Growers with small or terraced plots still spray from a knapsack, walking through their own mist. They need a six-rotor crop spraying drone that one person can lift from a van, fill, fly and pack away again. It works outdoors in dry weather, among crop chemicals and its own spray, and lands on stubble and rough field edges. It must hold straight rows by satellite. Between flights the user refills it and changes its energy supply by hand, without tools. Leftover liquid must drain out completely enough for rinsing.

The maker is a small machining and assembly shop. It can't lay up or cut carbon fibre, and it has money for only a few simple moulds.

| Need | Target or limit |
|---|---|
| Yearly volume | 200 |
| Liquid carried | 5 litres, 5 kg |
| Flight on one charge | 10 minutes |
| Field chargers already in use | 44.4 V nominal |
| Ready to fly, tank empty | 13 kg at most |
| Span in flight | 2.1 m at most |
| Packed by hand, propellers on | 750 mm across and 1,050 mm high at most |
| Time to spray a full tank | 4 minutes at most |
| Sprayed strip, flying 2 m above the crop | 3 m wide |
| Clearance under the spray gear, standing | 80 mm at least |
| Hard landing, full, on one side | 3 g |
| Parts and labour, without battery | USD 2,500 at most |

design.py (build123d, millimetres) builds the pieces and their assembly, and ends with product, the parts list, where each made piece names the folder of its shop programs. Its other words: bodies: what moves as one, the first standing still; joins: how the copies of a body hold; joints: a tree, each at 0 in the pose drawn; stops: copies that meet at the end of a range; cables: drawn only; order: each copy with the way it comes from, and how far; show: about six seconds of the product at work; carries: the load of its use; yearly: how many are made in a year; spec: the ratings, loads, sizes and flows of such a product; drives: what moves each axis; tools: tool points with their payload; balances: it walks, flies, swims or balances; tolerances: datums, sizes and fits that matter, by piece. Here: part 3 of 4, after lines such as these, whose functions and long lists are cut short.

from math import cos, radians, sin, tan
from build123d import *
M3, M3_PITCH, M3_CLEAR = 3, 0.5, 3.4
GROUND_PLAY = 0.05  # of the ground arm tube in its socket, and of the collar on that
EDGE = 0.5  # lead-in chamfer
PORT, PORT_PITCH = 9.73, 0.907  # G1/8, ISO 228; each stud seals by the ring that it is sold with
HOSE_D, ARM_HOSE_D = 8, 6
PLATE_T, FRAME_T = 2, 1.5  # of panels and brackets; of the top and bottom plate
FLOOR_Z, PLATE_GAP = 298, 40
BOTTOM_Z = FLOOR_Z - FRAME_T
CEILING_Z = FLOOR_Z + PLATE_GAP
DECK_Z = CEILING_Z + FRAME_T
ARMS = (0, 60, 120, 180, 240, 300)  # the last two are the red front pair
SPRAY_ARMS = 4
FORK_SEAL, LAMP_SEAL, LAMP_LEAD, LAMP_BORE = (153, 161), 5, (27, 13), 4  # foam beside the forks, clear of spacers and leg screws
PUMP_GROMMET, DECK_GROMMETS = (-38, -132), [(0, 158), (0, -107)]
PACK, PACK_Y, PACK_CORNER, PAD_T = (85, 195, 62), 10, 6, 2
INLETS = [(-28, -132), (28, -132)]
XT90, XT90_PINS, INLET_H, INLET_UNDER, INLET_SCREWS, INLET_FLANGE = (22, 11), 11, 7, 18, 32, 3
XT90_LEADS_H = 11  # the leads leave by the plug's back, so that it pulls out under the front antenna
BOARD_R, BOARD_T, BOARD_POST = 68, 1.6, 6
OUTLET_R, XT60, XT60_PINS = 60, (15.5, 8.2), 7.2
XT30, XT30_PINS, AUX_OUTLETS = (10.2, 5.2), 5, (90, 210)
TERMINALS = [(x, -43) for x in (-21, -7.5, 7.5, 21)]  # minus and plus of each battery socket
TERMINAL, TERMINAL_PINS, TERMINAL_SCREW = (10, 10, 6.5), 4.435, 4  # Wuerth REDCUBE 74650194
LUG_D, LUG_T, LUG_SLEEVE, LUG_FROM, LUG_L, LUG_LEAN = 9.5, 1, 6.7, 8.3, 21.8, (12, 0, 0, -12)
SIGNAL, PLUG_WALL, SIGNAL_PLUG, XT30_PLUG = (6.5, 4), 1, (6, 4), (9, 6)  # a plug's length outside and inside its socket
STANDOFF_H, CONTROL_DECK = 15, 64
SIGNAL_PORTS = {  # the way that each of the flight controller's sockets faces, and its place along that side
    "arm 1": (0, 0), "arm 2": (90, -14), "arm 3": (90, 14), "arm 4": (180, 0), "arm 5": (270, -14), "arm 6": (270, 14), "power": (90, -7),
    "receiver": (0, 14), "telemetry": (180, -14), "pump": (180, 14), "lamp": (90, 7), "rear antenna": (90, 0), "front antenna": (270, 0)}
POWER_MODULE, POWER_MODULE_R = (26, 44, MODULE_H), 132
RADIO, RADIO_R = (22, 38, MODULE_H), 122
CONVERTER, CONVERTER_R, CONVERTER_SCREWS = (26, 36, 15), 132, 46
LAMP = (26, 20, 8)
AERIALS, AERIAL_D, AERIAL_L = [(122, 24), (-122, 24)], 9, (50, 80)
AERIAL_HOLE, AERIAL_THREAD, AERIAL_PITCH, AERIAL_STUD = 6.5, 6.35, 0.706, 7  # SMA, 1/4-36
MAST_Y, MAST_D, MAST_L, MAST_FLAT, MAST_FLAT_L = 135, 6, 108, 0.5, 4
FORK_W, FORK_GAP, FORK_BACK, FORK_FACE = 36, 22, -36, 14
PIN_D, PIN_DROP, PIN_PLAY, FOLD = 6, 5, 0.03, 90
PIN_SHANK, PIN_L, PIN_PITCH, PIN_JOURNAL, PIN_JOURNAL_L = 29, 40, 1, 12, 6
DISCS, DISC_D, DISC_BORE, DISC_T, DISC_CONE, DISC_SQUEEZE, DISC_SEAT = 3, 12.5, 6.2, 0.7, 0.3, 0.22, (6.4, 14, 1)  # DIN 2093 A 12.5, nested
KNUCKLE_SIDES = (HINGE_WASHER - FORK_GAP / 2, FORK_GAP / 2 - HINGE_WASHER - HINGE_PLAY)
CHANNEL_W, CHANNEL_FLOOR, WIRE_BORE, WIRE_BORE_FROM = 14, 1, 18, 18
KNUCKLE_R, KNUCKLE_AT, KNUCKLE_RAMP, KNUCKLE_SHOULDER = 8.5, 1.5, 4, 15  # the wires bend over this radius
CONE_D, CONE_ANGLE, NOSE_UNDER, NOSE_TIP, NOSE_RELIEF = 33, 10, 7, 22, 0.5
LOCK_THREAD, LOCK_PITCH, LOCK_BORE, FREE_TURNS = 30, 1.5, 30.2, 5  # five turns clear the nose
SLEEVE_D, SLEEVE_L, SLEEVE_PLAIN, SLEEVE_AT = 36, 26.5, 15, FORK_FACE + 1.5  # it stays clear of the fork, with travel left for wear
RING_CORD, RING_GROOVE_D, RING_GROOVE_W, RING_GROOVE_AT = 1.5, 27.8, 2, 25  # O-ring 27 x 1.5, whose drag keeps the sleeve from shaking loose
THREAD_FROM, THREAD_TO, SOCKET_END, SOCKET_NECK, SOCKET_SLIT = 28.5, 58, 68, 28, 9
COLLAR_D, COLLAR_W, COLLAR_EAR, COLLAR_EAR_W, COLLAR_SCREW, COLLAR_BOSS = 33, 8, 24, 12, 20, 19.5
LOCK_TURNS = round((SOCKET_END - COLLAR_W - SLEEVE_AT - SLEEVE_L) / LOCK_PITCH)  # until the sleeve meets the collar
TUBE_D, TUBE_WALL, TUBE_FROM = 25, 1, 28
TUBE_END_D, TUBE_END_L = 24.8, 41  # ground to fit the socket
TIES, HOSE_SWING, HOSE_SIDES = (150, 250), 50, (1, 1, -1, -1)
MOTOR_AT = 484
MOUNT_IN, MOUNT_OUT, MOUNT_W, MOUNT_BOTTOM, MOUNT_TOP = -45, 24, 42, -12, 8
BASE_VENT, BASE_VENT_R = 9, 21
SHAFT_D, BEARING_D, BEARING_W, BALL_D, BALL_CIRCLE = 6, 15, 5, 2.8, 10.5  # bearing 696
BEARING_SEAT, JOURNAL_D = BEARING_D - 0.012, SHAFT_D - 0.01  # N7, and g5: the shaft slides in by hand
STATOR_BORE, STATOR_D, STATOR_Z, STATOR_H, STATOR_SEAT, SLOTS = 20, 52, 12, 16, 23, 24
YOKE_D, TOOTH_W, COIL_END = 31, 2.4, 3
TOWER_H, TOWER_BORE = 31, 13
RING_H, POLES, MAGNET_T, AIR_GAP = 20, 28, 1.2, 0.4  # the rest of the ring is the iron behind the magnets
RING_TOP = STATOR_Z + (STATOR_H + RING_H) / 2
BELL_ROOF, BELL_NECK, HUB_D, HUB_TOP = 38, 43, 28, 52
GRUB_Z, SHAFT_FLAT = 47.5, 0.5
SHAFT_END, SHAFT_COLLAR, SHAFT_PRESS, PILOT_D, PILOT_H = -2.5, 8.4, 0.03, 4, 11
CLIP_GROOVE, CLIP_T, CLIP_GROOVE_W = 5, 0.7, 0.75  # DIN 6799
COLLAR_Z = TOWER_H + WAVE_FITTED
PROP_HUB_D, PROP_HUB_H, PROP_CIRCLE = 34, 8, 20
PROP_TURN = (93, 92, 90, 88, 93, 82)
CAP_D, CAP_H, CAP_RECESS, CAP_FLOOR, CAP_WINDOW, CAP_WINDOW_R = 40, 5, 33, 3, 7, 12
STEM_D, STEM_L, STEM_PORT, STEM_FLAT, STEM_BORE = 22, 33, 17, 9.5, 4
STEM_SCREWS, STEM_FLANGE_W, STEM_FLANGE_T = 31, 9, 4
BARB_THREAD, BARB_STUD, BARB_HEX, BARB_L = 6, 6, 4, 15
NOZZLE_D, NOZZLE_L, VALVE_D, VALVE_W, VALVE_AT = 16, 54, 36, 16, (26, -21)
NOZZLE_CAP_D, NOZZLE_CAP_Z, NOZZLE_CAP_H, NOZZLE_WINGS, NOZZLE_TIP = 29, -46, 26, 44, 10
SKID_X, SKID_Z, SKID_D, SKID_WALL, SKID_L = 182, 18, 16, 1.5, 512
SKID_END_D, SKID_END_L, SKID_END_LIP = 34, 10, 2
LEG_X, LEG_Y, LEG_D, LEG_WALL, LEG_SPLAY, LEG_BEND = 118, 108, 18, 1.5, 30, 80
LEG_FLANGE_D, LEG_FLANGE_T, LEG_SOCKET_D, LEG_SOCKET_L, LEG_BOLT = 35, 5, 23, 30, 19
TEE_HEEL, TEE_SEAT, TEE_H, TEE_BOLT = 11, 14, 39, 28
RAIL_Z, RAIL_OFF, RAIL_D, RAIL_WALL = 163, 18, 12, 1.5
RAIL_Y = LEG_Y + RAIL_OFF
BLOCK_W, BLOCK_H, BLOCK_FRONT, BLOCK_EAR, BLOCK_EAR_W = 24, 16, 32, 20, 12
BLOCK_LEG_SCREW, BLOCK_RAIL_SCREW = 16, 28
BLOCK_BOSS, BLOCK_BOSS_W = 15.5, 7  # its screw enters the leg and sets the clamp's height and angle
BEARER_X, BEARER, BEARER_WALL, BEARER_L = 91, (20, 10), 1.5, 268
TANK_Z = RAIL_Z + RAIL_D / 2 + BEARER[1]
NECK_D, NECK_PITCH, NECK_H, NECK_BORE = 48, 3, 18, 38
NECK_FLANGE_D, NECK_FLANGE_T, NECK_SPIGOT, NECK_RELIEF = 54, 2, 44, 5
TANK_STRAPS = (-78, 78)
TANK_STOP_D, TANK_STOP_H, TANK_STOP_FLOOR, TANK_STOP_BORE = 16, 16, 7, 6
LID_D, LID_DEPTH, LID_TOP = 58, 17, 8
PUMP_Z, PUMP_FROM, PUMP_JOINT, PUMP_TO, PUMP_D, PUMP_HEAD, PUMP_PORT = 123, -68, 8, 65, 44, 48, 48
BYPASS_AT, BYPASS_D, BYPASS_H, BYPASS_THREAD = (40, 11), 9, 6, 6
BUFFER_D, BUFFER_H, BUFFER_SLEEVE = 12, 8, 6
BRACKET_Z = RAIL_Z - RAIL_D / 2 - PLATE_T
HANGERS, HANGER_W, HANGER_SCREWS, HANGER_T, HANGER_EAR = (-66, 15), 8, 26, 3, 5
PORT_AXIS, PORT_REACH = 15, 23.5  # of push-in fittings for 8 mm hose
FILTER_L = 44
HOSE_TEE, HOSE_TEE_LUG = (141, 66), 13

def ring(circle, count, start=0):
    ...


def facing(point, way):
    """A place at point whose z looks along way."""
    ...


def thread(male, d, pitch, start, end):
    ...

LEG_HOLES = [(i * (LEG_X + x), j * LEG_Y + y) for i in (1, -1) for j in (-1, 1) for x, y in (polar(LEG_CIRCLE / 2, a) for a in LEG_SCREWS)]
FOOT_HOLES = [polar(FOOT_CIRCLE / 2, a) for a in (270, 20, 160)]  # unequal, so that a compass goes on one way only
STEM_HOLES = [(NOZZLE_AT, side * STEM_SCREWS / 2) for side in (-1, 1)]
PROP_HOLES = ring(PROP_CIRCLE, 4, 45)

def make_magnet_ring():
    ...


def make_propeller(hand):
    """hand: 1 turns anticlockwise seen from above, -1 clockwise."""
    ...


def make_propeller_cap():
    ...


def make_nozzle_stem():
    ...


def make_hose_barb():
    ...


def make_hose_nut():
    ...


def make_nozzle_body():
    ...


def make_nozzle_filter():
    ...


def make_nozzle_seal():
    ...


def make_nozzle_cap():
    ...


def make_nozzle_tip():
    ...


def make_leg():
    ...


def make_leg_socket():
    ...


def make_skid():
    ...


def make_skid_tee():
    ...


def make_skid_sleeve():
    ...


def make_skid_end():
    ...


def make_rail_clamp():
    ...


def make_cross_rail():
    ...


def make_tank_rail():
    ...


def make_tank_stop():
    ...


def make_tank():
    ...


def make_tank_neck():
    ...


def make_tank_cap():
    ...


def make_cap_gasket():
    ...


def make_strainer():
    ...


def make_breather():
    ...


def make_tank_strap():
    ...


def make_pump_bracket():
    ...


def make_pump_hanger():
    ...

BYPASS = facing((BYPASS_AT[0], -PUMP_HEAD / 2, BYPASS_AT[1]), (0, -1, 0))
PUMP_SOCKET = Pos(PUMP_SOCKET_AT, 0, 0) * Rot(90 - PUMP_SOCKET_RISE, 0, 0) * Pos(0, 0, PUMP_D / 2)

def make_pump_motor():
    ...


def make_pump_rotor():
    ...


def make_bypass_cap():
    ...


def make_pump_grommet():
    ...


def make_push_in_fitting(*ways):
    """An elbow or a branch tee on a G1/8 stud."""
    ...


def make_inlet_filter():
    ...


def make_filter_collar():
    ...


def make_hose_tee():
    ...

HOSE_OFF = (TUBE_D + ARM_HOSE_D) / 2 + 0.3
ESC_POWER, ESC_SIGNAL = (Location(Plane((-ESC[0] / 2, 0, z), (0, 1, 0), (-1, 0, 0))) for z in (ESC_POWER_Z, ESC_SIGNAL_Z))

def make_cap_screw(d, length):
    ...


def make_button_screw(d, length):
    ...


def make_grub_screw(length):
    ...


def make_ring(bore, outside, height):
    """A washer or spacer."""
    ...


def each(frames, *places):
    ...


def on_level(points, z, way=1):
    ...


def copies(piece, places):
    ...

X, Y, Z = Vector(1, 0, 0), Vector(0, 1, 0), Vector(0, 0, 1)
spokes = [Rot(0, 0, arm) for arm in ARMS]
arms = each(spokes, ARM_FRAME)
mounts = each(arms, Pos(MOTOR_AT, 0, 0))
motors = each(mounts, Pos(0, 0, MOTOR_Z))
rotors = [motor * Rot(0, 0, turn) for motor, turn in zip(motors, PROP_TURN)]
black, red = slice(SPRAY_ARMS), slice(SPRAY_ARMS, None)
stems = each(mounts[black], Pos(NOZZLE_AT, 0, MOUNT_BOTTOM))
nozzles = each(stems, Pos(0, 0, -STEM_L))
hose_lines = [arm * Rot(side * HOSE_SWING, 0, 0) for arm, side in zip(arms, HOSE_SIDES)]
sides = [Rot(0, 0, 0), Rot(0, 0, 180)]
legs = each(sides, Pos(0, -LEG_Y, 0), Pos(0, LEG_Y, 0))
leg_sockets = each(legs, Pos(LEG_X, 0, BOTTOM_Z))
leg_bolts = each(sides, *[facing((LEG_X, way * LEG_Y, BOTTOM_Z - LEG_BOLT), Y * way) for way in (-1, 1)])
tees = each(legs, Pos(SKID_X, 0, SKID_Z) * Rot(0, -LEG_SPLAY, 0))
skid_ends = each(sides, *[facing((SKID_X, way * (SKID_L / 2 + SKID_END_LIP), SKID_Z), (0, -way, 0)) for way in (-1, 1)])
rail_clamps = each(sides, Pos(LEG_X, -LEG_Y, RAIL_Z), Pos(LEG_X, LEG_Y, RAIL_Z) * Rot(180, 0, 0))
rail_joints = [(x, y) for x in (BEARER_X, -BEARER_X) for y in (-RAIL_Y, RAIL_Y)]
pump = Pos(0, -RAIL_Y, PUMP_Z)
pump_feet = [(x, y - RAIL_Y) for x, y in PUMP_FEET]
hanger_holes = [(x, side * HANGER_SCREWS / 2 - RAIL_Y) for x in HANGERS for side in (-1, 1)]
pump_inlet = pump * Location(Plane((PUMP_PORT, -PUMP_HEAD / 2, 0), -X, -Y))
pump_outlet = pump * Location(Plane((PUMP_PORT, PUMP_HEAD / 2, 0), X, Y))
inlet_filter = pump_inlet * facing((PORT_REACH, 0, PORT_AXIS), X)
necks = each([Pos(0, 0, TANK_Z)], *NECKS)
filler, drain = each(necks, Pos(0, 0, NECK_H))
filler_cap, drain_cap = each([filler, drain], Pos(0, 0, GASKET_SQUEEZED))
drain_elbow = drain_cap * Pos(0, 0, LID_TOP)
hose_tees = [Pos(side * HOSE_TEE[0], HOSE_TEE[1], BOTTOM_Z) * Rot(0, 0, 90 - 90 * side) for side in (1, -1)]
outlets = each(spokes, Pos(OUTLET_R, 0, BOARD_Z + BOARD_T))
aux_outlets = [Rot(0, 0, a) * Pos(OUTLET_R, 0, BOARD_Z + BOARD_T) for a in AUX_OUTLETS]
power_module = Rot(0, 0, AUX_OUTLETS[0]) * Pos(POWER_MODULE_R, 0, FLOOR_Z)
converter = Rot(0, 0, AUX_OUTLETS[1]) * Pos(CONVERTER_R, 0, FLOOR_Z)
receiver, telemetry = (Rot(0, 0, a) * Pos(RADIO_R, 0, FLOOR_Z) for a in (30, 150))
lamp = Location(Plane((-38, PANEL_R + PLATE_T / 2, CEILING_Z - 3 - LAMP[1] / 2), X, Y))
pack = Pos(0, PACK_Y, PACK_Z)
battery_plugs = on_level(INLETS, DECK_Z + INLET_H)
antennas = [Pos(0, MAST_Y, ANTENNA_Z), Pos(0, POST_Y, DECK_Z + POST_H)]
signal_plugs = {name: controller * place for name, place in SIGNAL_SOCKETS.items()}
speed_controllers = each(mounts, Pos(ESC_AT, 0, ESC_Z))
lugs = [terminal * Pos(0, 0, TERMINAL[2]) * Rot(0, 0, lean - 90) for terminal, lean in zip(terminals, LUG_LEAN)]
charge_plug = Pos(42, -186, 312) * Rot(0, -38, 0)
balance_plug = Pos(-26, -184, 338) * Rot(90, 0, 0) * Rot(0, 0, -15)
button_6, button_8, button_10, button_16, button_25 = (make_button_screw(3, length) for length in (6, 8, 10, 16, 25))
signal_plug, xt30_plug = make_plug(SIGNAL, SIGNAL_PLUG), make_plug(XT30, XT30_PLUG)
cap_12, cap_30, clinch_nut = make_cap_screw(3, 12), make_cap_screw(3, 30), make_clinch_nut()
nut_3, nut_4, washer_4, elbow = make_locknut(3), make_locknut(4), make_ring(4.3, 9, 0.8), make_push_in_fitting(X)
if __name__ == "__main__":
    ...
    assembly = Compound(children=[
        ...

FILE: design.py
        *copies(make_magnet_ring(), each(rotors, Pos(0, 0, RING_TOP - RING_H))),  # Motor magnet ring
        *copies(make_grub_screw(10), each(rotors, facing((SHAFT_D / 2 - SHAFT_FLAT + 10, 0, GRUB_Z), X))),  # Bell grub screw
        *copies(make_propeller(1), each(rotors[0::2], Pos(0, 0, HUB_TOP))),  # Propeller CCW
        *copies(make_propeller(-1), each(rotors[1::2], Pos(0, 0, HUB_TOP))),  # Propeller CW
        *copies(make_propeller_cap(), each(rotors, Pos(0, 0, HUB_TOP + PROP_HUB_H))),  # Propeller cap
        *copies(button_16, each(rotors, *on_level(PROP_HOLES, HUB_TOP + PROP_HUB_H + CAP_FLOOR))),  # Propeller screw
        *copies(make_nozzle_stem(), stems),  # Nozzle stem
        *copies(button_10, each(mounts[black], *on_level(STEM_HOLES, MOUNT_BOTTOM - STEM_FLANGE_T, -1))),  # Stem screw
        *copies(make_hose_barb(), each(stems, facing((-STEM_FLAT, 0, -STEM_PORT), -X))),  # Hose barb
        *copies(make_hose_nut(), each(stems, facing((-STEM_FLAT - BARB_HEX - 1, 0, -STEM_PORT), -X))),  # Hose nut
        *copies(make_nozzle_body(), nozzles),  # Nozzle body
        *copies(make_nozzle_filter(), each(nozzles, Pos(0, 0, -NOZZLE_L))),  # Nozzle filter
        *copies(make_nozzle_seal(), each(nozzles, Pos(0, 0, -NOZZLE_L - 1))),  # Nozzle seal
        *copies(make_nozzle_tip(), each(nozzles, Pos(0, 0, -NOZZLE_L - 3))),  # Nozzle tip
        *copies(make_nozzle_cap(), each(nozzles, Pos(0, 0, NOZZLE_CAP_Z))),  # Nozzle cap
        *copies(make_skid(), each(sides, Pos(SKID_X, 0, SKID_Z) * Rot(0, -LEG_SPLAY, 0))),  # Skid
        *copies(make_skid_tee(), tees),  # Skid tee
        *copies(button_25, each(tees, facing((0, 0, -TEE_HEEL), -Z))),  # Tee screw
        *copies(make_skid_sleeve(), each(skid_ends, Pos(0, 0, SKID_END_L))),  # Skid sleeve
        *copies(make_skid_end(), skid_ends),  # Skid end
        *copies(make_leg(), legs),  # Leg
        *copies(make_leg_socket(), leg_sockets),  # Leg socket
        *copies(button_8, on_level(LEG_HOLES, FLOOR_Z)),  # Leg socket screw
        *copies(cap_30, each(tees, facing((0, LEG_SOCKET_D / 2, TEE_BOLT), Y)) + each(leg_bolts, Pos(0, 0, LEG_SOCKET_D / 2))),  # Leg bolt
        *copies(nut_3, each(tees, facing((0, -LEG_SOCKET_D / 2, TEE_BOLT), -Y)) + each(leg_bolts, facing((0, 0, -LEG_SOCKET_D / 2), -Z))),  # Leg nut
        *copies(make_rail_clamp(), rail_clamps),  # Rail clamp
        *copies(cap_12, each(rail_clamps, facing((BLOCK_EAR_W / 2, BLOCK_LEG_SCREW, 0), X))),  # Leg pinch screw
        *copies(button_16, each(rail_clamps, Pos(0, -BLOCK_RAIL_SCREW, BLOCK_H / 2))),  # Rail pinch screw
        *copies(button_8, each(rail_clamps, facing((BLOCK_BOSS, 0, 0), X))),  # Leg locating screw
        *copies(make_cross_rail(), each(sides, Pos(0, -RAIL_Y, RAIL_Z))),  # Cross rail
        *copies(make_tank_rail(), each(sides, Pos(BEARER_X, 0, TANK_Z - BEARER[1] / 2))),  # Tank rail
        *copies(make_tank_stop(), on_level(rail_joints, TANK_Z)),  # Tank stop
        *copies(make_cap_screw(3, 35), on_level(rail_joints, TANK_Z + TANK_STOP_FLOOR)),  # Rail bolt
        *copies(nut_3, on_level(rail_joints, RAIL_Z - RAIL_D / 2, -1)),  # Rail nut
        Pos(0, 0, TANK_Z) * make_tank(),  # Tank-1
        *copies(make_tank_neck(), necks),  # Tank neck
        *copies(make_tank_strap(), [Pos(0, y, TANK_Z) for y in TANK_STRAPS]),  # Tank strap
        *copies(make_tank_cap(), [filler_cap, drain_cap]),  # Tank cap
        *copies(make_cap_gasket(), [filler, drain]),  # Cap gasket
        drain_cap * Rot(0, 180, 0) * make_strainer(),  # Strainer-1
        filler_cap * Pos(0, 0, LID_TOP) * make_breather(),  # Breather-1
        *copies(elbow, [drain_elbow, pump_inlet]),  # Hose elbow
        pump_outlet * make_push_in_fitting(X, -X),  # Pump tee-1
        *copies(make_hose_tee(), hose_tees),  # Hose tee
        inlet_filter * make_inlet_filter(),  # Inlet filter-1
        inlet_filter * Pos(0, 0, FILTER_L - 12) * make_filter_collar(),  # Filter collar-1
        Pos(0, -RAIL_Y, BRACKET_Z) * make_pump_bracket(),  # Pump bracket-1
        *copies(make_pump_hanger(), [Pos(x, -RAIL_Y, RAIL_Z) for x in HANGERS]),  # Pump hanger
        *copies(button_10, on_level(hanger_holes, RAIL_Z - RAIL_D / 2 + EDGE + HANGER_EAR)),  # Hanger screw
        *copies(clinch_nut, on_level(hanger_holes, BRACKET_Z, -1)),  # Hanger nut
        pump * make_pump_motor(),  # Pump motor-1
        pump * make_pump_rotor(),  # Pump rotor-1
        pump * BYPASS * make_bypass_cap(),  # Bypass cap-1
        pump * PUMP_SOCKET * xt30_plug,  # Pump plug-1
        *copies(make_pump_grommet(), on_level(pump_feet, BRACKET_Z - BUFFER_H / 2)),  # Pump grommet
        *copies(make_ring(4.2, BUFFER_SLEEVE, BUFFER_H), on_level(pump_feet, BRACKET_Z - BUFFER_H)),  # Pump sleeve
        *copies(make_button_screw(4, 20), on_level(pump_feet, BRACKET_Z + PLATE_T)),  # Pump screw
        *copies(washer_4, on_level(pump_feet, BRACKET_Z - BUFFER_H, -1)),  # Pump washer
        *copies(nut_4, on_level(pump_feet, BRACKET_Z - BUFFER_H - 0.8, -1)),  # Pump nut
    ])


# The product

ORIGIN = Location()
SIX = range(len(ARMS))
RED, DARK, CARBON = "#a8172b anodised aluminium", "#1d1d20 anodised aluminium", "#303034 plastic"
BLACK, WHITE, YELLOW, BLUE = "#1b1b1d plastic", "#eeeeec plastic", "#e5a43a plastic", "#1597dc plastic"
ALLOY, LAMINATE = "aluminium 6061-T6", "phenolic laminate"
TINTED = ("Hinge fork", "Tube socket", "Lock sleeve", "Arm collar", "Motor mount", "Mount strap")


def spot(place, *at):
    return [round(v, 3) for v in (place * Pos(*at)).position]


def aim(place, way):
    return [round(v, 5) for v in (Location((0, 0, 0), place.orientation) * Pos(way)).position]


def numbered(name, first, last=None):
    return [f"{name}-{n}" for n in range(first, (last or first) + 1)]


def of(name, k, count=1):
    """The copies of a piece on the k-th arm, leg or side."""
    if name in TINTED and k >= SPRAY_ARMS:
        name, k = f"Front {name.lower()}", k - SPRAY_ARMS
    if name == "Propeller":
        name, k = ("Propeller CCW", "Propeller CW")[k % 2], k // 2
    return numbered(name, k * count + 1, (k + 1) * count)


def one(name, k):
    return of(name, k)[0]


def made(name, material, finish, **more):
    return {"folder": name.lower().replace(" ", "_"), "material": material, "finish": finish, **more}


def unit(name, material, finish, grams, **more):
    return {"bought": name, "material": material, "finish": finish, "grams": grams, **more}


def screws(standard, *names):
    return {name: {"bought": standard, "finish": "stainless steel"} for name in names}


def port(male, start, end):
    return thread(male, PORT, PORT_PITCH, start, end)


MOTOR_KIT = "frameless brushless outrunner motor 5216, 24 slots, 28 poles of N38SH, 130 KV, 44.4 V 900 W, sensorless, with coated windings"
NOZZLE = "spray nozzle G1/8 with anti-drip valve, filter and quarter-turn cap, 110 degree flat fan, 0.4 l/min at 3 bar"
PUMP = "diaphragm pump with brushed DC motor 12 V 36 W, suppressed, 3 l/min, with built-in bypass valve set to 3 bar"
BATTERY = "lithium polymer battery pack 12S 44.4 V 10 Ah 25C, with two discharge leads, protection board and thermistor"
PACK_STRAP = "hook-and-loop battery strap 20 x 350 with buckle"
HOSE_FITTING = "push-on hose fitting M6 with sealing ring and union nut, 6 x 4 tube, stainless, 10 bar"
FILTER = "plug-in line filter, 8 mm stem and push-in mouth"

pieces = {
    **{name: made(name, LAMINATE, CARBON) for name in ("Side panel", "Battery tray", "Controller deck")},
    **{name: made(name, "aluminium 7075-T6", "#303034 anodised aluminium") for name in ("Bottom plate", "Top plate")},
    **{name: made(name, ALLOY, DARK) for name in (*TINTED, "Frame spacer", "Mast foot", "Antenna post", "Motor base", "Motor bell", "Skid tee", "Leg socket", "Rail clamp", "Tank stop")},
    **{f"Front {name.lower()}": made(name, ALLOY, RED) for name in TINTED},
    **{name: made(name, ALLOY, "#2a2a2d anodised aluminium") for name in ("Leg", "Skid", "Cross rail", "Tank rail")},
    **{name: made(name, "aluminium 5052-H32", DARK) for name in ("Motor plate", "Pump bracket", "Hatch lid")},
    **{name: made(name, "aluminium 7075-T6", "#2e2e32 anodised aluminium") for name in ("Arm tube", "Mast")},
    "Propeller cap": made("Propeller cap", ALLOY, "#55555a anodised aluminium"),
    "Motor shaft": made("Motor shaft", "stainless steel 420", "stainless steel"),
    "Pivot pin": made("Pivot pin", "stainless steel 420", "stainless steel",
                      threads=[thread(True, PIN_D, PIN_PITCH, (0, 0, -PIN_SHANK), (0, 0, -PIN_L))]),
    "Hinge washer": made("Hinge washer", LAMINATE, "#6b4a2b plastic"),
    "Nozzle stem": made("Nozzle stem", "acetal (POM)", BLACK),
    "Hatch seal": made("Hatch seal", "foam", "black foam"),
    **{name: made(name, "foam", "black foam") for name in ("Fork seal", "Lamp seal")},
    "Battery pad": made("Battery pad", "rubber EPDM", "black rubber"),
    "Damping pad": made("Damping pad", "foam", "grey foam"),
    "Skid sleeve": made("Skid sleeve", "foam", "#262627 foam"),
    "Skid end": made("Skid end", "rubber EPDM", "#d0692a rubber"),
    "Tank": made("Tank", "HDPE", "#dededa plastic"),
    "Tank neck": made("Tank neck", "HDPE", "#dededa plastic", threads=[thread(True, NECK_D, NECK_PITCH, (0, 0, NECK_FLANGE_T + NECK_RELIEF), (0, 0, NECK_H))]),
    "Tank cap": made("Tank cap", "acetal (POM)", BLACK, threads=[thread(False, NECK_D, NECK_PITCH, (0, 0, -LID_DEPTH), (0, 0, -5))]),
    "Cap gasket": made("Cap gasket", "rubber FKM", "black rubber"),
    "Pump hanger": made("Pump hanger", "PA12", WHITE),
    "Distribution board": made("Distribution board", "FR4", "green"),
    **screws("ISO7380 M3x8", "Antenna screw", "Controller deck screw"),
    **screws("ISO7380 M3x10", "Deck screw", "Unit screw"),
    **screws("ISO7380 M3x16", "Board screw"),
    **screws("ISO7380 M4x20", "Pump screw"),
    **screws("ISO4762 M3x30", "Leg bolt"),
    **screws("ISO4762 M3x35", "Rail bolt"),
    **screws("ISO7380 M3x6 with thread lock", "Keel screw"),
    **screws("ISO7380 M3x8 with thread lock", "Bottom screw", "Top screw", "Motor screw", "Leg socket screw", "Tube screw", "Leg locating screw", "Post screw"),
    **screws("ISO7380 M3x10 with thread lock", "Hanger screw", "Stem screw"),
    **screws("ISO7380 M3x16 with thread lock", "Tray screw", "Propeller screw", "Rail pinch screw"),
    **screws("ISO7380 M3x25 with thread lock", "Mount screw", "Tee screw"),
    **screws("ISO4762 M3x12 with thread lock", "Collar screw", "Strap screw", "Leg pinch screw"),
    **screws("ISO7380 M4x6 with thread lock", "Terminal screw"),
    **screws("ISO4026 M3x4 with thread lock", "Mast grub screw"),
    **screws("ISO4026 M3x10 with thread lock", "Bell grub screw"),
    **screws("ISO10511 M3", "Deck nut", "Unit nut", "Leg nut", "Rail nut"),
    **screws("ISO10511 M4", "Pump nut"),
    **screws("ISO7040 M6", "Pivot nut"),
    **screws("ISO7089 M4", "Pump washer"),
    **screws("CLINCH M3", "Clinch nut", "Hanger nut"),
    **screws("DIN6799 5", "Shaft clip"),
    **screws("BEARING 696", "Bearing outer ring", "Bearing inner ring"),  # ordered with a rubber seal on each side
    "Pivot washer": unit("hardened stainless washer 6.4 x 14 x 1", "stainless steel", "stainless steel", 1),
    "Disc spring": unit("disc spring DIN 2093 A 12.5, 12.5 x 6.2 x 0.7, stainless, 660 N", "stainless steel", "stainless steel", 0.5, flexible=True),
    "Wave washer": unit("crest-to-crest wave spring washer 6.2 x 8.8 x 0.2, 4 turns, 2 high, stainless, 12 N at 1.2", "stainless steel", "stainless steel", 0.2, flexible=True),
    "Lock ring": {"bought": "ORING 27x1.5"},
    "Tray post": unit("aluminium round spacer M3 x 2, plain, outside 6", "aluminium", DARK, 0.1),
    **{name: unit(f"hexagon standoff M3 x {height}, tapped through, 5.5 across flats, nylon", "pa66", WHITE, round(height / 45, 2), threads=[thread(False, M3, M3_PITCH, (0, 0, 0), (0, 0, height))])
       for name, height in (("Board post", BOARD_POST), ("Deck standoff", STANDOFF_H))},
    "Cable grommet": unit("rubber grommet for a 12 mm hole, 12 x 8, 1.5 mm panel", "rubber", "black rubber", 1, flexible=True),
    "Lead tie": unit("cable tie 2.5 x 100, nylon, 80 N", "pa66", BLACK, 0.2, flexible=True),
    "Cable tie": unit("cable tie 3.6 x 140, black UV-stabilised nylon, 180 N", "pa66", BLACK, 0.5, flexible=True),
    "Motor stator": unit(MOTOR_KIT, "electrical steel", "#3c4a40 paint", 105),
    "Motor winding": unit(MOTOR_KIT, "copper", "copper", 50),
    "Motor magnet ring": unit(MOTOR_KIT, "steel", "nickel", 60),
    "Propeller CCW": unit("carbon propeller 600 x 230 mm, two blades, anticlockwise", "carbon fibre", "#38383e plastic", 62),
    "Propeller CW": unit("carbon propeller 600 x 230 mm, two blades, clockwise", "carbon fibre", "#38383e plastic", 62),
    "Speed controller": unit("brushless speed controller 40 A, 12S 44.4 V, sensorless, potted, with keyed sockets", "aluminium", BLACK, 26),
    "Thermal pad": unit("self-adhesive thermal pad 46 x 22 x 1", "silicone", "grey rubber", 2),
    "Flight controller": unit("flight controller 5 V 2 W with gyroscope, accelerometer and barometer", "aluminium", "#2b2b2e plastic", 45),
    "Power module": unit("power module, 44.4 V to 5 V 3 A, with voltage sensing, self-adhesive", "ABS", BLACK, 24),
    "Receiver": unit("2.4 GHz radio receiver 5 V, self-adhesive", "ABS", BLACK, 12),
    "Telemetry radio": unit("433 MHz telemetry radio 5 V, self-adhesive", "ABS", BLACK, 16),
    **{f"{name} aerial": unit(f"{band} stub aerial on an SMA bulkhead", "TPE", BLACK, grams, threads=[thread(True, AERIAL_THREAD, AERIAL_PITCH, (0, 0, 0), (0, 0, AERIAL_STUD))])
       for name, band, grams in (("Receiver", "2.4 GHz", 7), ("Telemetry", "433 MHz", 10))},
    "Aerial nut": unit("SMA nut 1/4-36", "brass", "brass", 0.4, threads=[thread(False, AERIAL_THREAD, AERIAL_PITCH, (0, 0, 0), (0, 0, 2))]),
    "Status lamp": unit("LED status lamp 5 V 1 W, self-adhesive", "PC", WHITE, 8),
    "Pump converter": unit("potted step-down converter, 44.4 V to 12 V 8 A, with pulse-controlled switch and flyback diode", "aluminium", BLACK, 32),
    "Satellite antenna": unit("satellite antenna with compass, 5 V, on three brass inserts M3", "ASA", WHITE, 36, threads=[thread(False, M3, M3_PITCH, (x, y, 0), (x, y, 7)) for x, y in FOOT_HOLES]),
    "Battery cells": unit(BATTERY, "lithium polymer", "#d8d8d6 plastic", 2450),
    "Battery wrap": unit(BATTERY, "PVC", "#2a2a2c plastic", 35),
    "Battery strap": unit(PACK_STRAP, "fabric", "#202022 fabric", 7, flexible=True),
    "Strap buckle": unit(PACK_STRAP, "pa66", "#c01c3c plastic", 2.5),
    "Tank strap": unit("hook-and-loop webbing strap 20 x 750", "fabric", "#202022 fabric", 14, flexible=True),
    "Battery socket": unit("XT90 panel socket, 90 A, 2 poles", "pa66", YELLOW, 12),
    "Battery plug": unit("XT90-S anti-spark plug with a side-entry hood, 90 A, 2 poles", "pa66", YELLOW, 11),
    "Charge plug": unit("XT60 plug on the charging lead, 2 poles", "pa66", YELLOW, 5),
    "Balance plug": unit("balance plug on its lead, 13 poles", "pa66", WHITE, 1),
    "Arm socket": unit("XT60PW-F angled board socket, 60 A, 2 poles", "pa66", YELLOW, 4),
    "Arm plug": unit("XT60 plug, 60 A, 2 poles", "pa66", YELLOW, 4),
    "Auxiliary socket": unit("XT30PW-F angled board socket, 15 A, 2 poles", "pa66", YELLOW, 1.5),

    "Auxiliary plug": unit("XT30 plug, 15 A, 2 poles", "pa66", YELLOW, 1.2),
    "Pump plug": unit("XT30 plug, 15 A, 2 poles", "pa66", YELLOW, 1.2),
    "Drive power plug": unit("XT30 plug, 15 A continuous, 30 A peak, 2 poles", "pa66", YELLOW, 1.2),
    "Phase plug": unit("MT30 panel plug, 15 A continuous, 30 A peak, 3 poles", "pa66", BLACK, 2),
    **{name: unit("keyed signal plug, 1.25 mm pitch", "pa66", WHITE, 0.2) for name in ("Signal plug", "Drive signal plug")},
    "Power terminal": unit("solder-in screw terminal M4, 85 A, REDCUBE 74650194", "brass", "tin", 5, threads=[thread(False, TERMINAL_SCREW, 0.7, (0, 0, 0), (0, 0, TERMINAL[2]))]),
    "Ring lug": unit("insulated crimp ring terminal M4, 6 mm2", "copper", YELLOW, 2),
    "Nozzle body": unit(NOZZLE, "PA6-GF30", BLACK, 24, threads=[port(True, (0, 0, 0), (0, 0, 6))]),
    "Nozzle filter": unit(NOZZLE, "stainless steel", "stainless steel", 1),
    "Nozzle seal": unit(NOZZLE, "rubber FKM", "black rubber", 0.5),
    "Nozzle tip": unit(NOZZLE, "acetal", BLUE, 3),
    "Nozzle cap": unit(NOZZLE, "acetal", BLUE, 7),
    "Hose barb": unit(HOSE_FITTING, "stainless steel", "stainless steel", 4, threads=[thread(True, BARB_THREAD, 1, (0, 0, 0), (0, 0, -BARB_STUD))]),
    "Hose nut": unit(HOSE_FITTING, "stainless steel", "stainless steel", 2),
    "Hose elbow": unit("push-in elbow G1/8, 8 mm tube, swivelling, 10 bar", "pbt", BLACK, 14, threads=[port(True, (0, 0, 0), (0, 0, -6))]),
    "Pump tee": unit("push-in branch tee G1/8, 8 mm tube, swivelling, 10 bar", "pbt", BLACK, 18, threads=[port(True, (0, 0, 0), (0, 0, -6))]),
    "Hose tee": unit("push-in reducing tee with fixing lug, 8 to 6 mm tube, 10 bar", "acetal", BLACK, 12),
    "Inlet filter": unit(FILTER, "acetal", "#2b3040 plastic", 7),
    "Filter collar": unit(FILTER, "acetal", "#3f62b5 plastic", 2),
    "Strainer": unit("flanged strainer 40 mm, stainless mesh", "stainless steel", "stainless steel", 5),
    "Breather": unit("breather valve G1/8", "acetal", BLACK, 2, threads=[port(True, (0, 0, 0), (0, 0, -6))]),
    "Pump rotor": unit(PUMP, "steel", "steel", 110),
    "Pump motor": unit(PUMP, "PA6-GF30", BLACK, 295, threads=[port(False, (PUMP_PORT, side * PUMP_HEAD / 2, 0), (PUMP_PORT, side * (PUMP_HEAD / 2 - 8), 0)) for side in (-1, 1)]
                       + [thread(False, BYPASS_THREAD, 1, spot(BYPASS, 0, 0, 0), spot(BYPASS, 0, 0, -BYPASS_H - 2))]),
    "Bypass cap": unit(PUMP, "acetal", "#b3262c plastic", 1, threads=[thread(True, BYPASS_THREAD, 1, (0, 0, 0), (0, 0, -BYPASS_H))]),
    "Pump grommet": unit(PUMP, "rubber", "black rubber", 1),
    "Pump sleeve": unit(PUMP, "stainless steel", "stainless steel", 0.9),
}
for name in ("Tube socket", "Front tube socket"):
    pieces[name]["threads"] = [thread(True, LOCK_THREAD, LOCK_PITCH, (THREAD_FROM, 0, 0), (THREAD_TO, 0, 0))]
for name in ("Lock sleeve", "Front lock sleeve"):
    pieces[name]["threads"] = [thread(False, LOCK_THREAD, LOCK_PITCH, (0, 0, SLEEVE_PLAIN), (0, 0, SLEEVE_L))]

ON_ARM = {"Tube socket": 1, "Hinge washer": 2, "Lock ring": 1, "Arm collar": 1, "Collar screw": 1, "Tube screw": 2, "Arm tube": 1, "Motor mount": 1, "Mount strap": 2,
          "Strap screw": 4, "Keel screw": 1, "Thermal pad": 1, "Speed controller": 1, "Drive power plug": 1, "Drive signal plug": 1, "Phase plug": 1, "Motor plate": 1,
          "Clinch nut": 4, "Mount screw": 4, "Motor screw": 4, "Motor base": 1, "Motor stator": 1, "Motor winding": 1, "Bearing outer ring": 2}
NOZZLE_PARTS = ("Nozzle body", "Nozzle filter", "Nozzle seal", "Nozzle tip", "Nozzle cap")
ON_SPRAY_ARM = {"Cable tie": 2, "Nozzle stem": 1, "Stem screw": 2, "Hose barb": 1, "Hose nut": 1, **dict.fromkeys(NOZZLE_PARTS, 1)}
ON_ROTOR = {"Motor shaft": 1, "Wave washer": 1, "Shaft clip": 1, "Motor bell": 1, "Motor magnet ring": 1, "Bell grub screw": 1, "Bearing inner ring": 2,
            "Propeller": 1, "Propeller cap": 1, "Propeller screw": 4}

bodies = {"frame": ["Bottom plate-1"], "pump rotor": ["Pump rotor-1"], "filler cap": ["Tank cap-1", "Breather-1"]}
joints = [
    {"name": "pump", "type": "hinge", "on": "frame", "moves": "pump rotor", "at": spot(pump, 0, 0, 0), "axis": [1, 0, 0]},
    {"name": "filler", "type": "screw", "on": "frame", "moves": "filler cap", "at": spot(filler, 0, 0, 0), "axis": [0, 0, 1], "pitch": NECK_PITCH,
     "range": [0, 360 * NECK_H // NECK_PITCH], "comes_out": True, "holds_by": ["Cap gasket-1", "Tank cap-1"]},
]
drives = [{"joint": "pump", "by": ["Pump motor-1", "Pump rotor-1"], "rated": 0.08, "peak": 0.2, "speed": 3500 * 6}]
stops = []
joins = [
    ["Battery pad-1", "Battery tray-1", "glue"], ["Damping pad-1", "Controller deck-1", "glue"], ["Flight controller-1", "Damping pad-1", "glue"],  # pads and modules go on with double-sided tape
    *[[f"{name}-1", "Bottom plate-1", "glue"] for name in ("Power module", "Receiver", "Telemetry radio")],
    *[[seal, "Bottom plate-1", "glue"] for seal in [*numbered("Fork seal", 1, 11), "Lamp seal-1"]],
    ["Cable grommet-1", "Bottom plate-1", "snap"], *[[grommet, "Top plate-1", "snap"] for grommet in numbered("Cable grommet", 2, 3)],
    ["Hatch seal-1", "Hatch lid-1", "glue"],
    *[[one("Tank neck", k), "Tank-1", "weld"] for k in range(2)], *[[one("Strap buckle", k), one("Battery strap", k), "sew"] for k in range(2)],
    ["Status lamp-1", "Side panel-2", "glue"],
    *[[one("Battery plug", k), one("Battery socket", k), "press"] for k in range(2)],  # every plug holds by its sprung contacts, and pulls off by hand
    *[[plug, "Flight controller-1", "press"] for plug in numbered("Signal plug", 1, len(SIGNAL_PORTS))], ["Pump plug-1", "Pump motor-1", "press"],
    *[[terminal, "Distribution board-1", "solder"] for terminal in numbered("Power terminal", 1, len(TERMINALS))],
    ["Inlet filter-1", "Hose elbow-2", "press"],  # the elbow's collet grips the filter's stem
    *[[one("Battery strap", k), held, "tie"] for k in range(2) for held in ("Battery wrap-1", "Battery tray-1")],
    *[[one("Tank strap", k), held, "tie"] for k in range(2) for held in ("Tank-1", "Tank rail-1", "Tank rail-2")],
    *[[one("Pump hanger", k), "Cross rail-1", "clamp"] for k in range(2)],
    *[[one(f"{kind} socket", k), other, how] for kind, count in (("Arm", 6), ("Auxiliary", 2)) for k in range(count)
      for other, how in (("Distribution board-1", "solder"), (one(f"{kind} plug", k), "press"))],
]
for k in range(len(legs)):
    joins += [[one("Hanger nut", k), "Pump bracket-1", "press"], [one("Skid sleeve", k), one("Skid", k // 2), "press"], [one("Skid end", k), one("Skid", k // 2), "press"],
              [one("Rail clamp", k), one("Leg", k), "clamp"], [one("Rail clamp", k), one("Cross rail", (0, 1, 1, 0)[k]), "clamp"]]
for k in SIX:
    arm, lock, rotor, fold = (f"{word} {k + 1}" for word in ("arm", "lock", "rotor", "fold"))
    fork, socket, sleeve, tube = (one(name, k) for name in ("Hinge fork", "Tube socket", "Lock sleeve", "Arm tube"))
    linings = of("Hinge washer", k, 2)
    bodies[arm] = [copy for name, count in {**ON_ARM, **(ON_SPRAY_ARM if k < SPRAY_ARMS else {})}.items() for copy in of(name, k, count)]
    bodies[lock] = [sleeve]
    bodies[rotor] = [copy for name, count in ON_ROTOR.items() for copy in of(name, k, count)]
    joints += [
        {"name": fold, "type": "hinge", "on": "frame", "moves": arm, "at": spot(arms[k], 0, 0, -PIN_DROP), "axis": aim(arms[k], Y), "range": [0, FOLD],
         "after": {lock: 360 * FREE_TURNS}, "holds_by": [linings[0], fork], "lifted": True},
        {"name": lock, "type": "screw", "on": arm, "moves": lock, "at": spot(arms[k], SLEEVE_AT, 0, 0), "axis": aim(arms[k], X), "pitch": LOCK_PITCH, "range": [0, 360 * LOCK_TURNS],
         "holds_by": [one("Lock ring", k), sleeve]},
        {"name": rotor, "type": "hinge", "on": arm, "moves": rotor, "at": spot(motors[k], 0, 0, 0), "axis": aim(motors[k], Z)},
    ]
    stops += [{"joint": fold, "at": at, "between": [socket, fork]} for at in (0, FOLD)]
    stops += [{"joint": lock, "at": 0, "between": [sleeve, fork]}, {"joint": lock, "at": 360 * LOCK_TURNS, "between": [sleeve, one("Arm collar", k)]}]
    drives.append({"joint": rotor, "by": [one("Motor stator", k), one("Motor magnet ring", k)], "rated": 1.0, "peak": 1.5, "speed": 4500 * 6})
    joins += [
        [one("Arm collar", k), socket, "clamp"], *[[strap, tube, "clamp"] for strap in of("Mount strap", k, 2)], [one("Motor mount", k), tube, "clamp"],
        [one("Thermal pad", k), one("Motor mount", k), "glue"], [one("Speed controller", k), one("Thermal pad", k), "glue"],
        *[[nut, one("Motor plate", k), "press"] for nut in of("Clinch nut", k, 4)],
        *[[outer, one("Motor base", k), "press"] for outer in of("Bearing outer ring", k, 2)],
        *[[lining, socket, "glue"] for lining in linings],
        *[[one(plug, k), one("Speed controller", k), "press"] for plug in ("Drive power plug", "Drive signal plug", "Phase plug")],
        [one("Motor stator", k), one("Motor base", k), "glue"], [one("Motor magnet ring", k), one("Motor bell", k), "glue"],
        [one("Motor shaft", k), one("Motor bell", k), "press"], [one("Shaft clip", k), one("Motor shaft", k), "snap"], [one("Phase plug", k), one("Motor plate", k), "glue"],
        *[[tie, tube, "tie"] for tie in of("Cable tie", k, 2) if k < SPRAY_ARMS],
    ]


def put(names, way=None, travel=30, place=ORIGIN):
    names = [names] if isinstance(names, str) else names
    return {"put": names, "from": aim(place, way), "travel": travel} if way else {"put": names}


def led(name, place, *moves):
    """A way in of several moves, from the copy's place outward."""
    return {"put": [name], "path": [aim(place, move) for move in moves]}


def wound(names):
    return {"put": names, "in_place": "wound"}


def group(name, steps, way=None, travel=30, place=ORIGIN):
    return [{"group": name, "steps": steps}, put(f"@{name}", way, travel, place)]


def side_steps(s):
    steps = [put(one("Skid", s))]
    for k, way in ((2 * s, -Y), (2 * s + 1, Y)):
        steps += [put(one("Skid tee", k), way, 170, sides[s]), put(one("Tee screw", k), -Z, 30, tees[k]),
                  put(one("Skid sleeve", k), way, 130, sides[s]), put(one("Skid end", k), way, 20, sides[s]),
                  put(one("Leg", k), Z, 40, tees[k]), put(one("Leg bolt", k), Y, 40, tees[k]), put(one("Leg nut", k), -Y, 15, tees[k]),
                  put(one("Rail clamp", k), Z, 150), put(one("Leg locating screw", k), X, 15, rail_clamps[k])]
    return steps


def arm_steps(k):
    here = arms[k]

    def add_on(name, way, travel=30, count=1, place=here):
        return put(of(name, k, count), way, travel, place)

    bearings = [list(rings) for rings in zip(of("Bearing outer ring", k, 2), of("Bearing inner ring", k, 2))]
    bell = [put(one("Motor bell", k)), add_on("Motor shaft", -Z, 70), add_on("Bell grub screw", X, 15, place=rotors[k]), add_on("Motor magnet ring", -Z, 45),
            add_on("Wave washer", -Z, 40)]
    plate = [put(one("Motor plate", k)), add_on("Clinch nut", Z, 10, 4)]
    motor = [put(one("Motor base", k)), put(bearings[0], -Z, 15, here), put(bearings[1], Z, 15, here), put([one("Motor stator", k), one("Motor winding", k)], Z, 30, here),
             *group(f"bell {k + 1}", bell, Z, 45, here), add_on("Shaft clip", -X, 30, place=rotors[k]),
             *group(f"plate {k + 1}", plate, -Z, 15, here), add_on("Motor screw", -Z, 15, 4), add_on("Phase plug", -Z, 15)]
    drive = [put(one("Speed controller", k)), add_on("Drive power plug", -X, 10), add_on("Drive signal plug", -X, 10)]
    nozzle = [add_on("Nozzle stem", -Z), add_on("Stem screw", -Z, 40, 2), put([one("Hose barb", k), one("Hose nut", k)], -X, 15, here),
              put([one(name, k) for name in NOZZLE_PARTS], -Z, 20, here)]
    return [put(one("Tube socket", k)), *[put(lining, way, 10, here) for lining, way in zip(of("Hinge washer", k, 2), (-Y, Y))],
            add_on("Lock ring", X, 50), add_on("Lock sleeve", X, 60), add_on("Arm collar", X, 15), add_on("Arm tube", X, 50),
            *[put(screw, way, 15, here) for screw, way in zip(of("Tube screw", k, 2), (-Y, Y))], add_on("Collar screw", Y, 20),
            add_on("Motor mount", -Z), add_on("Keel screw", -Z, 15), add_on("Mount strap", Z, 20, 2), add_on("Strap screw", Z, 20, 4), *(nozzle if k < SPRAY_ARMS else []),
            add_on("Thermal pad", Z), *group(f"drive {k + 1}", drive, Z, 30, here), *group(f"motor {k + 1}", motor, Z, 20, here), add_on("Mount screw", -Z, 30, 4),
            add_on("Hinge fork", -X, 40), add_on("Pivot pin", Y, 55), add_on("Pivot washer", -Y, 15),
            *[put(disc, -Y, 15, here) for disc in of("Disc spring", k, DISCS)], add_on("Pivot nut", -Y, 15)]


pump_steps = [
    put(["Pump motor-1", "Pump rotor-1", "Bypass cap-1", *numbered("Pump grommet", 1, 4), *numbered("Pump sleeve", 1, 4)]),
    *group("bracket", [put("Pump bracket-1"), put(numbered("Hanger nut", 1, 4), -Z, 10)], Z), put(numbered("Pump screw", 1, 4), Z),
    put(numbered("Pump washer", 1, 4), -Z, 12), put(numbered("Pump nut", 1, 4), -Z, 10),
    put("Hose elbow-2", -Y, 15), put("Pump tee-1", Y, 15), put(["Inlet filter-1", "Filter collar-1"], -X),
]
tank_steps = [
    put("Tank-1"), put("Tank neck-1", Z), put("Tank neck-2", -Z), put("Cap gasket-1", Z), put("Tank cap-1", Z), put("Breather-1", Z),
    put("Cap gasket-2", -Z), put("Strainer-1", -Z), put("Tank cap-2", -Z), put("Hose elbow-1", -Z),
]
floor_steps = [
    put("Bottom plate-1"), put("Cable grommet-1", -Z, 10), wound(["Lead tie-1"]), put(numbered("Leg socket", 1, 4), -Z), put(numbered("Leg socket screw", 1, 12), Z, 15),
    put(["Receiver aerial-1", "Telemetry aerial-1"], -Z), put(numbered("Aerial nut", 1, 2), Z, 10),
    *[step for k in SIX for step in group(f"arm {k + 1}", arm_steps(k), Z, 50)], put(numbered("Frame spacer", 1, 12), Z), put(numbered("Bottom screw", 1, 36), -Z, 15),
    put(numbered("Hose tee", 1, 2), -Z), put(numbered("Unit screw", 3, 4), Z, 15), put(numbered("Unit nut", 3, 4), -Z, 15),
    put("Pump converter-1", Z, 50), put(numbered("Unit screw", 1, 2), -Z, 15), put(numbered("Unit nut", 1, 2), Z, 15),
    put(numbered("Board screw", 1, 4), -Z, 20), put(numbered("Board post", 1, 4), Z, 20),
    *group("board", [put("Distribution board-1"), put(numbered("Arm socket", 1, 6) + numbered("Auxiliary socket", 1, 2) + numbered("Power terminal", 1, 4), Z, 10)], Z, 50),
    put(numbered("Deck standoff", 1, 4), Z, 20), put("Controller deck-1", Z), put(numbered("Controller deck screw", 1, 4), Z, 15),
    put("Damping pad-1", Z), put("Flight controller-1", Z), put(["Power module-1", "Receiver-1", "Telemetry radio-1"], Z, 50),
    *[put(one("Auxiliary plug", k), X, 10, place) for k, place in enumerate(aux_outlets)], *[put(one("Arm plug", k), X, 10, place) for k, place in enumerate(outlets)],
    *[put(one("Signal plug", k), Z, 6, place) for k, (name, place) in enumerate(signal_plugs.items()) if "antenna" not in name],
]
deck_steps = [
    put("Top plate-1"), put("Cable grommet-2", -Z, 10), put("Cable grommet-3", -Z, 10), wound(numbered("Lead tie", 2, 3)),
    put(["Battery socket-1", "Battery socket-2", "Mast foot-1"], Z),
    put(numbered("Deck screw", 1, 7), Z, 15), put(numbered("Deck nut", 1, 7), -Z, 15), put("Mast-1", Z), put("Mast grub screw-1", Y, 10),
    *group("antenna", [put("Satellite antenna-1"), put("Mast foot-2", -Z), put(numbered("Antenna screw", 1, 3), -Z, 15)], Z), put("Mast grub screw-2", Y, 10),
    *group("front antenna", [put("Satellite antenna-2"), put("Antenna post-1", -Z), put(numbered("Antenna screw", 4, 6), -Z, 15)], Z), put(numbered("Post screw", 1, 2), -Z, 15),
]
order = [
    *side_steps(0), put(numbered("Cross rail", 1, 2), -X, 40), *group("left side", side_steps(1), -X, 40),
    *[put(one(screw, k), way, 20, place) for k, place in enumerate(rail_clamps) for screw, way in (("Leg pinch screw", X), ("Rail pinch screw", Z))],
    put(numbered("Tank rail", 1, 2), Z), put(numbered("Tank stop", 1, 4), Z), put(numbered("Rail bolt", 1, 4), Z, 40), put(numbered("Rail nut", 1, 4), -Z, 15),
    *group("pump", pump_steps, -Z), put(numbered("Pump hanger", 1, 2), Z), put(numbered("Hanger screw", 1, 4), Z, 20),
    *group("tank", tank_steps, Z, 200), wound(numbered("Tank strap", 1, 2)), *group("floor", floor_steps, Z, 50),
    *[step for k, place in enumerate(leg_bolts) for step in (put(one("Leg bolt", k + 4), Z, 35, place), put(one("Leg nut", k + 4), -Z, 10, place))],
    put("Pump plug-1", Z, 10, pump * PUMP_SOCKET), put(numbered("Side panel", 1, 6), Z, 50), put([*numbered("Fork seal", 1, 11), "Lamp seal-1"], Z, 50), put("Status lamp-1", Y, 5),
    *group("deck", deck_steps, Z), put(numbered("Top screw", 1, 32), Z, 15),
    put(numbered("Ring lug", 1, 4), Z, 50), put(numbered("Terminal screw", 1, 4), Z, 50),  # through the hatch, as are the antennas' plugs
    *[led(one("Signal plug", k), place, 6 * Z, 30 * Y) for k, (name, place) in enumerate(signal_plugs.items()) if "antenna" in name],
    wound(numbered("Cable tie", 1, 8)),
    put(numbered("Tray post", 1, 4), Z), *group("lid", [put("Hatch lid-1"), put("Hatch seal-1", -Z, 10)], Z), put(numbered("Tray post", 5, 8), Z),
    led("Battery tray-1", ORIGIN, 60 * Z, -15 * Y, 80 * Z), put(numbered("Tray screw", 1, 4), Z, 20), put("Battery pad-1", Z),
    *[put(of(name, k, count), Z, 25, arms[k]) for k in SIX for name, count in (("Propeller", 1), ("Propeller cap", 1), ("Propeller screw", 4))],
    {"put": ["Battery cells-1", "Battery wrap-1"], "path": [[0, 0, 44], [0, -9, 0], [0, 0, 90]]}, put(["Charge plug-1", "Balance plug-1"], -Y),  # the plugs come on the pack's leads
    wound(numbered("Battery strap", 1, 2)), put(numbered("Strap buckle", 1, 2), -X),  # the buckles come sewn to their straps
    *[led(one("Battery plug", k), ORIGIN, 12 * Z, 40 * side * X) for k, side in enumerate((-1, 1))],
]


def via(place, at, way=None, body="frame"):
    return body, Vector(spot(place, *at)), way and Vector(aim(place, Vector(way)))


def cable(d, finish, *points):
    """Where a point has no direction, the cable runs through it from the one before to the one after."""
    through = []
    for k, (body, at, way) in enumerate(points):
        way = way or (points[k + 1][1] - at).normalized() + (at - points[k - 1][1]).normalized()
        through.append([body, [round(v, 2) for v in at], [round(v, 4) for v in way.normalized()]])
    return {"d": d, "finish": finish, "through": through}


def off_signal_plug(name, way=1):
    return via(signal_plugs[name], (0, 0, SIGNAL_PLUG[0]), Z * way)


# Supply rails, all but the outside runs:
#   44.4 V, 40 A in hover and 122 A for the seconds of the drives' peak, shared by two ways of 90 A: pack, 6 mm2 leads, anti-spark plugs (the isolators),
#   battery sockets, ring lugs, distribution board. This rail has no fuse, which could blow in flight: the pack's protection board opens on a short.
#   44.4 V, 7 A in hover and 20 A at peak each: arm sockets, 2 mm2 pairs through folds and tubes, 40 A speed controllers, three phase wires to each stator.
#   5 V, 3 A: 3 A fuse, power module, flight controller, and from it receiver, telemetry radio, two antennas, and status lamp.
#   Heading comes from the compass on the mast alone. The front antenna stands over the main leads, so its lead has no compass cores: only supply and position data.
#   12 V, 3 A and 7.5 A at the pump's peak: 3 A fuse, 8 A pump converter, pump. The flight controller pulses the converter and each speed controller by a lead of its own.
#   There are no brakes, encoders or fans. The stop is on the remote: it disarms the drives, and the plugs isolate them.
POLES_OF = ((1, "red rubber"), (-1, "black rubber"))
LEAD, HOSE = "black rubber", "clear"
SLACK = [(95 + 38 * k, (-7, 7)[k % 2]) for k in range(8)]  # folding takes 12 mm of each lead: from an arch behind the fork, and these waves in the tube
LANE = CHANNEL_FLOOR + 2  # the height at which an arm's three leads pass the fold, side by side
cables = []
for side, colour in POLES_OF:
    pin = side * XT90_PINS / 2
    cables.append(cable(4, colour, via(pack, (28 + side * 2.5, -PACK[1] / 2, 14), -Y), via(ORIGIN, (12 + side * 2.1, -118 - side, 362), -Y), via(ORIGIN, (12 + side * 2.1, -142, 361), -Y),
                        via(ORIGIN, (9 + side * 2.3, -175, 353)), via(charge_plug, (side * 3.6, 0, 26), -Z)))
    for (x, y), plug, lug in zip(INLETS, battery_plugs, lugs[side > 0::2]):
        cables.append(cable(5, colour, via(pack, (x + pin, -PACK[1] / 2, 27), -Y), via(plug, (pin, XT90[1] / 2, XT90_LEADS_H), -Y)))
        cables.append(cable(5, colour, via(ORIGIN, (x + pin, y + XT90[1] / 2, DECK_Z - INLET_UNDER + 3), Y), via(lug, (LUG_L, 0, LUG_SLEEVE / 2 - EDGE), -X)))
    for outlet, module, size in zip(aux_outlets, (power_module, converter), (POWER_MODULE, CONVERTER)):
        cables.append(cable(2, colour, via(outlet, (24, -side * XT30_PINS / 2, XT30[1] / 2), X), via(module, (-size[0] / 2, -side * XT30_PINS / 2, 8), X)))
    x = PUMP_GROMMET[0] + side * 1.1
    cables.append(cable(2, colour, via(converter, (-4 + side * 1.1, CONVERTER[1] / 2, 12), Y), via(ORIGIN, (-62 + side, -104, 315)), via(ORIGIN, (x, PUMP_GROMMET[1], FLOOR_Z + 3), -Z),
                        via(ORIGIN, (x, PUMP_GROMMET[1], BOTTOM_Z - 6), -Z), via(ORIGIN, (x - 4, -136, 255)), via(ORIGIN, (x + 1, -137, 215)), via(ORIGIN, (x, -137, 185)),
                        via(ORIGIN, (-22, -137, 168 + side), X), via(ORIGIN, (-6, -148, 169 + side)), via(ORIGIN, (-12 + side * 1.1, -168, 156), -Z),
                        via(pump * PUMP_SOCKET, (side * XT30_PINS / 2, 0, XT30_PLUG[0]), -Z)))
cables.append(cable(3.5, "#77777a rubber", via(pack, (-14, -PACK[1] / 2, 18), -Y), via(ORIGIN, (-12, -132, 362)), via(ORIGIN, (-19, -168, 362)), via(balance_plug, (0, 4.5, 2.5), -Y)))
for k in SIX:
    arm = f"arm {k + 1}"
    leads = [(3.4, colour, side * XT30_PINS / 2, [via(outlets[k], (24, side * XT60_PINS / 2, XT60[1] / 2), X), via(spokes[k], (111, 3 * side, 324), X)],
              via(speed_controllers[k] * ESC_POWER, (side * XT30_PINS / 2, 0, XT30_PLUG[0]), -Z, arm)) for side, colour in POLES_OF]
    leads.append((1.6, "white rubber", 0, [off_signal_plug(arm), via(spokes[k], (75, 0, 326)), via(spokes[k], (108, 0, 330), X)],
                  via(speed_controllers[k] * ESC_SIGNAL, (0, 0, SIGNAL_PLUG[0]), -Z, arm)))
    for d, colour, y, start, end in leads:
        cables.append(cable(d, colour, *start, via(arms[k], (FORK_BACK, y, LANE + 1), X), via(arms[k], (KNUCKLE_AT, y, LANE), X, arm), via(arms[k], (TUBE_FROM + 2, y, LANE), X, arm),
                            *[via(arms[k], (x, y, wave), X, arm) for x, wave in SLACK], end))
    for x, y in ring(3.4, 3):
        cables.append(cable(2.4, LEAD, via(mounts[k], (x - BASE_VENT_R, y, MOUNT_TOP), Z, arm), via(motors[k], (x - BASE_VENT_R, y, STATOR_Z - COIL_END), Z, arm)))
cables += [
    cable(3, LEAD, via(power_module, (-POWER_MODULE[0] / 2, -12, 8), -X), via(ORIGIN, (8, 75, 326)), off_signal_plug("power", -1)),
    *[cable(2, LEAD, via(radio, (-RADIO[0] / 2, 0, 7), -X), via(ORIGIN, (side * 62, 30, 327)), off_signal_plug(name, -1)) for side, radio, name in ((1, receiver, "receiver"), (-1, telemetry, "telemetry"))],
    *[cable(1.4, LEAD, via(radio, (0, -side * 10, RADIO[2]), Z), via(ORIGIN, (side * 117, 38, 322)), via(ORIGIN, (*aerial, BOTTOM_Z + AERIAL_STUD), -Z))
      for side, radio, aerial in zip((1, -1), (receiver, telemetry), AERIALS)],
    cable(2, "white rubber", via(converter, (-CONVERTER[0] / 2, -10, 10), -X), via(ORIGIN, (-62, -28, 327)), off_signal_plug("pump", -1)),
    cable(2, LEAD, via(lamp, (-LAMP[0] / 2, 0, 4), -X), via(ORIGIN, (-59, 166, 325), -Y), via(spokes[LAMP_SEAL // 2], (sum(FORK_SEAL) / 2, -LAMP_LEAD[0], CEILING_Z - LAMP_LEAD[1]), -X), via(ORIGIN, (-44, 128, 325)), via(ORIGIN, (-16, 70, 330)), off_signal_plug("lamp", -1)),
    cable(3, LEAD, via(antennas[0], (0, 19, 0), -Z), via(ORIGIN, (1, MAST_Y + 5, 412), -Z), via(ORIGIN, (2, MAST_Y + 5, 385), -Z), via(ORIGIN, (*DECK_GROMMETS[0], DECK_Z + 6), -Z),
          via(ORIGIN, (*DECK_GROMMETS[0], CEILING_Z - 3), -Z), via(ORIGIN, (-1, 142, 321), -Y), via(ORIGIN, (0, 70, 331), -Y), off_signal_plug("rear antenna", -1)),
    cable(3, LEAD, via(antennas[1], (0, 19, 0), -Z), via(ORIGIN, (*DECK_GROMMETS[1], CEILING_Z - 3), -Z), via(ORIGIN, (0, -94, 322), Y), off_signal_plug("front antenna", -1)),
    # polyurethane hoses: 8 x 5 from sump to pump and on to a tee on each side, 6 x 4 from there under the arms
    cable(HOSE_D, HOSE, via(drain_elbow, (PORT_REACH, 0, PORT_AXIS), X), via(ORIGIN, (-88, -70, 122), -Y), via(ORIGIN, (-88, -120, 130), -Y), via(inlet_filter, (0, 0, FILTER_L), -Z)),
    cable(HOSE_D, HOSE, via(pump_outlet, (PORT_REACH, 0, PORT_AXIS), X), via(ORIGIN, (128, -30, 140)), via(hose_tees[0], (0, 0, -8 - PORT_REACH), Z)),
    cable(HOSE_D, HOSE, via(pump_outlet, (-PORT_REACH, 0, PORT_AXIS), -X), via(ORIGIN, (-70, -72, 142)), via(ORIGIN, (-130, -20, 152)), via(hose_tees[1], (0, 0, -8 - PORT_REACH), Z)),
]
for k, (side, way) in enumerate(((1, -1), (1, 1), (-1, 1), (-1, -1))):
    arm, line = f"arm {k + 1}", hose_lines[k]
    start = [via(ORIGIN, (side * HOSE_TEE[0], HOSE_TEE[1] + way * PORT_REACH, BOTTOM_Z - 8), Y * way)]
    if way < 0:
        start.append(via(ORIGIN, (side * 166, 18, 286), X * side))
    else:  # round the leg, and across under the fork
        start += [via(ORIGIN, (side * x, y, BOTTOM_Z - 9), heading) for x, y, heading in ((141, 105, Y), (116, 130, X * -side), (84, 130, X * -side), (54, 160, Y))]
    cables.append(cable(ARM_HOSE_D, HOSE, *start, via(line, (SOCKET_END + 12, 0, -HOSE_OFF - 8), None, arm), *[via(line, (x, 0, -HOSE_OFF), X, arm) for x in (*TIES, MOTOR_AT - 130)],
                        via(stems[k], (-STEM_FLAT - BARB_L, 0, -STEM_PORT), X, arm)))


def limits(*features, **more):
    return {"general": "ISO 2768-mK", **more, "features": list(features)}


def sized(size, *at, **more):
    return {"at": [round(v, 3) for v in at], "size": size, **more}


def placed(band, *at):
    return {"at": [round(v, 3) for v in at], "place": band}


ON_CHEEK, ON_NOSE = (FORK_W + FORK_GAP) / 4 - 1, (KNUCKLE_SHOULDER + NOSE_TIP) / 2
tolerances = {
    "Motor base": limits(*[sized("JS6", BEARING_SEAT / 2, 0, z, position=0.03, ra=0.8) for z in (BEARING_W / 2, TOWER_H - BEARING_W / 2)],
                         *[placed(0.05, (BEARING_SEAT + TOWER_BORE) / 4, 0, z) for z in (BEARING_W, TOWER_H - BEARING_W)], datums=[[BEARING_D, 0, 0], [BEARING_SEAT / 2, 0, BEARING_W / 2]]),
    "Motor shaft": limits(sized("js5", JOURNAL_D / 2, 0, TOWER_H / 2, ra=0.4), placed(0.05, (CLIP_GROOVE + JOURNAL_D) / 4, 0, -CLIP_T),
                          datums=[[(JOURNAL_D + SHAFT_COLLAR) / 4, 0, COLLAR_Z], [JOURNAL_D / 2, 0, TOWER_H / 2]]),
    "Hinge fork": limits(sized("H8", PIN_D / 2, -ON_CHEEK, -PIN_DROP), sized("H8", PIN_JOURNAL / 2, ON_CHEEK, -PIN_DROP, position=0.03), placed(0.05, ON_NOSE, 0, NOSE_UNDER),
                         placed(0.1, 8, FORK_GAP / 2, 0), datums=[[8, -FORK_GAP / 2, 0], [PIN_D / 2, -ON_CHEEK, -PIN_DROP]]),
    "Tube socket": limits(sized("H8", PIN_D / 2, 0, -PIN_DROP), sized("H8", TUBE_FROM + 10, (TUBE_END_D + GROUND_PLAY) / 2, 0), sized("h8", THREAD_TO + 2, SOCKET_NECK / 2, 0),
                          sized("h9", RING_GROOVE_AT, RING_GROOVE_D / 2, 0), placed(0.05, ON_NOSE, CHANNEL_W / 2 + 3, NOSE_UNDER), placed(0.1, 8, KNUCKLE_SIDES[1], 0),
                          datums=[[8, KNUCKLE_SIDES[0], 0], [PIN_D / 2, 0, -PIN_DROP]]),
    "Lock sleeve": limits(sized("H9", LOCK_BORE / 2, 0, SLEEVE_PLAIN - 4)),
    "Arm collar": limits(sized("H8", -(SOCKET_NECK + GROUND_PLAY) / 2, 0, COLLAR_W / 2)),
    "Arm tube": limits(sized("h7", TUBE_END_L / 2, TUBE_END_D / 2, 0)),
    "Pivot pin": limits(sized("h7", (PIN_D - PIN_PLAY) / 2, 0, -PIN_SHANK / 2), sized("h7", (PIN_JOURNAL - PIN_PLAY) / 2, 0, PIN_JOURNAL_L / 2)),
}
tolerances.update({f"Front {name.lower()}": tolerances[name] for name in TINTED if name in tolerances})

RADIAL = {f"rotor {k + 1}": (1, -1)[k % 2] * 1440 + 180 - PROP_TURN[k] for k in SIX}
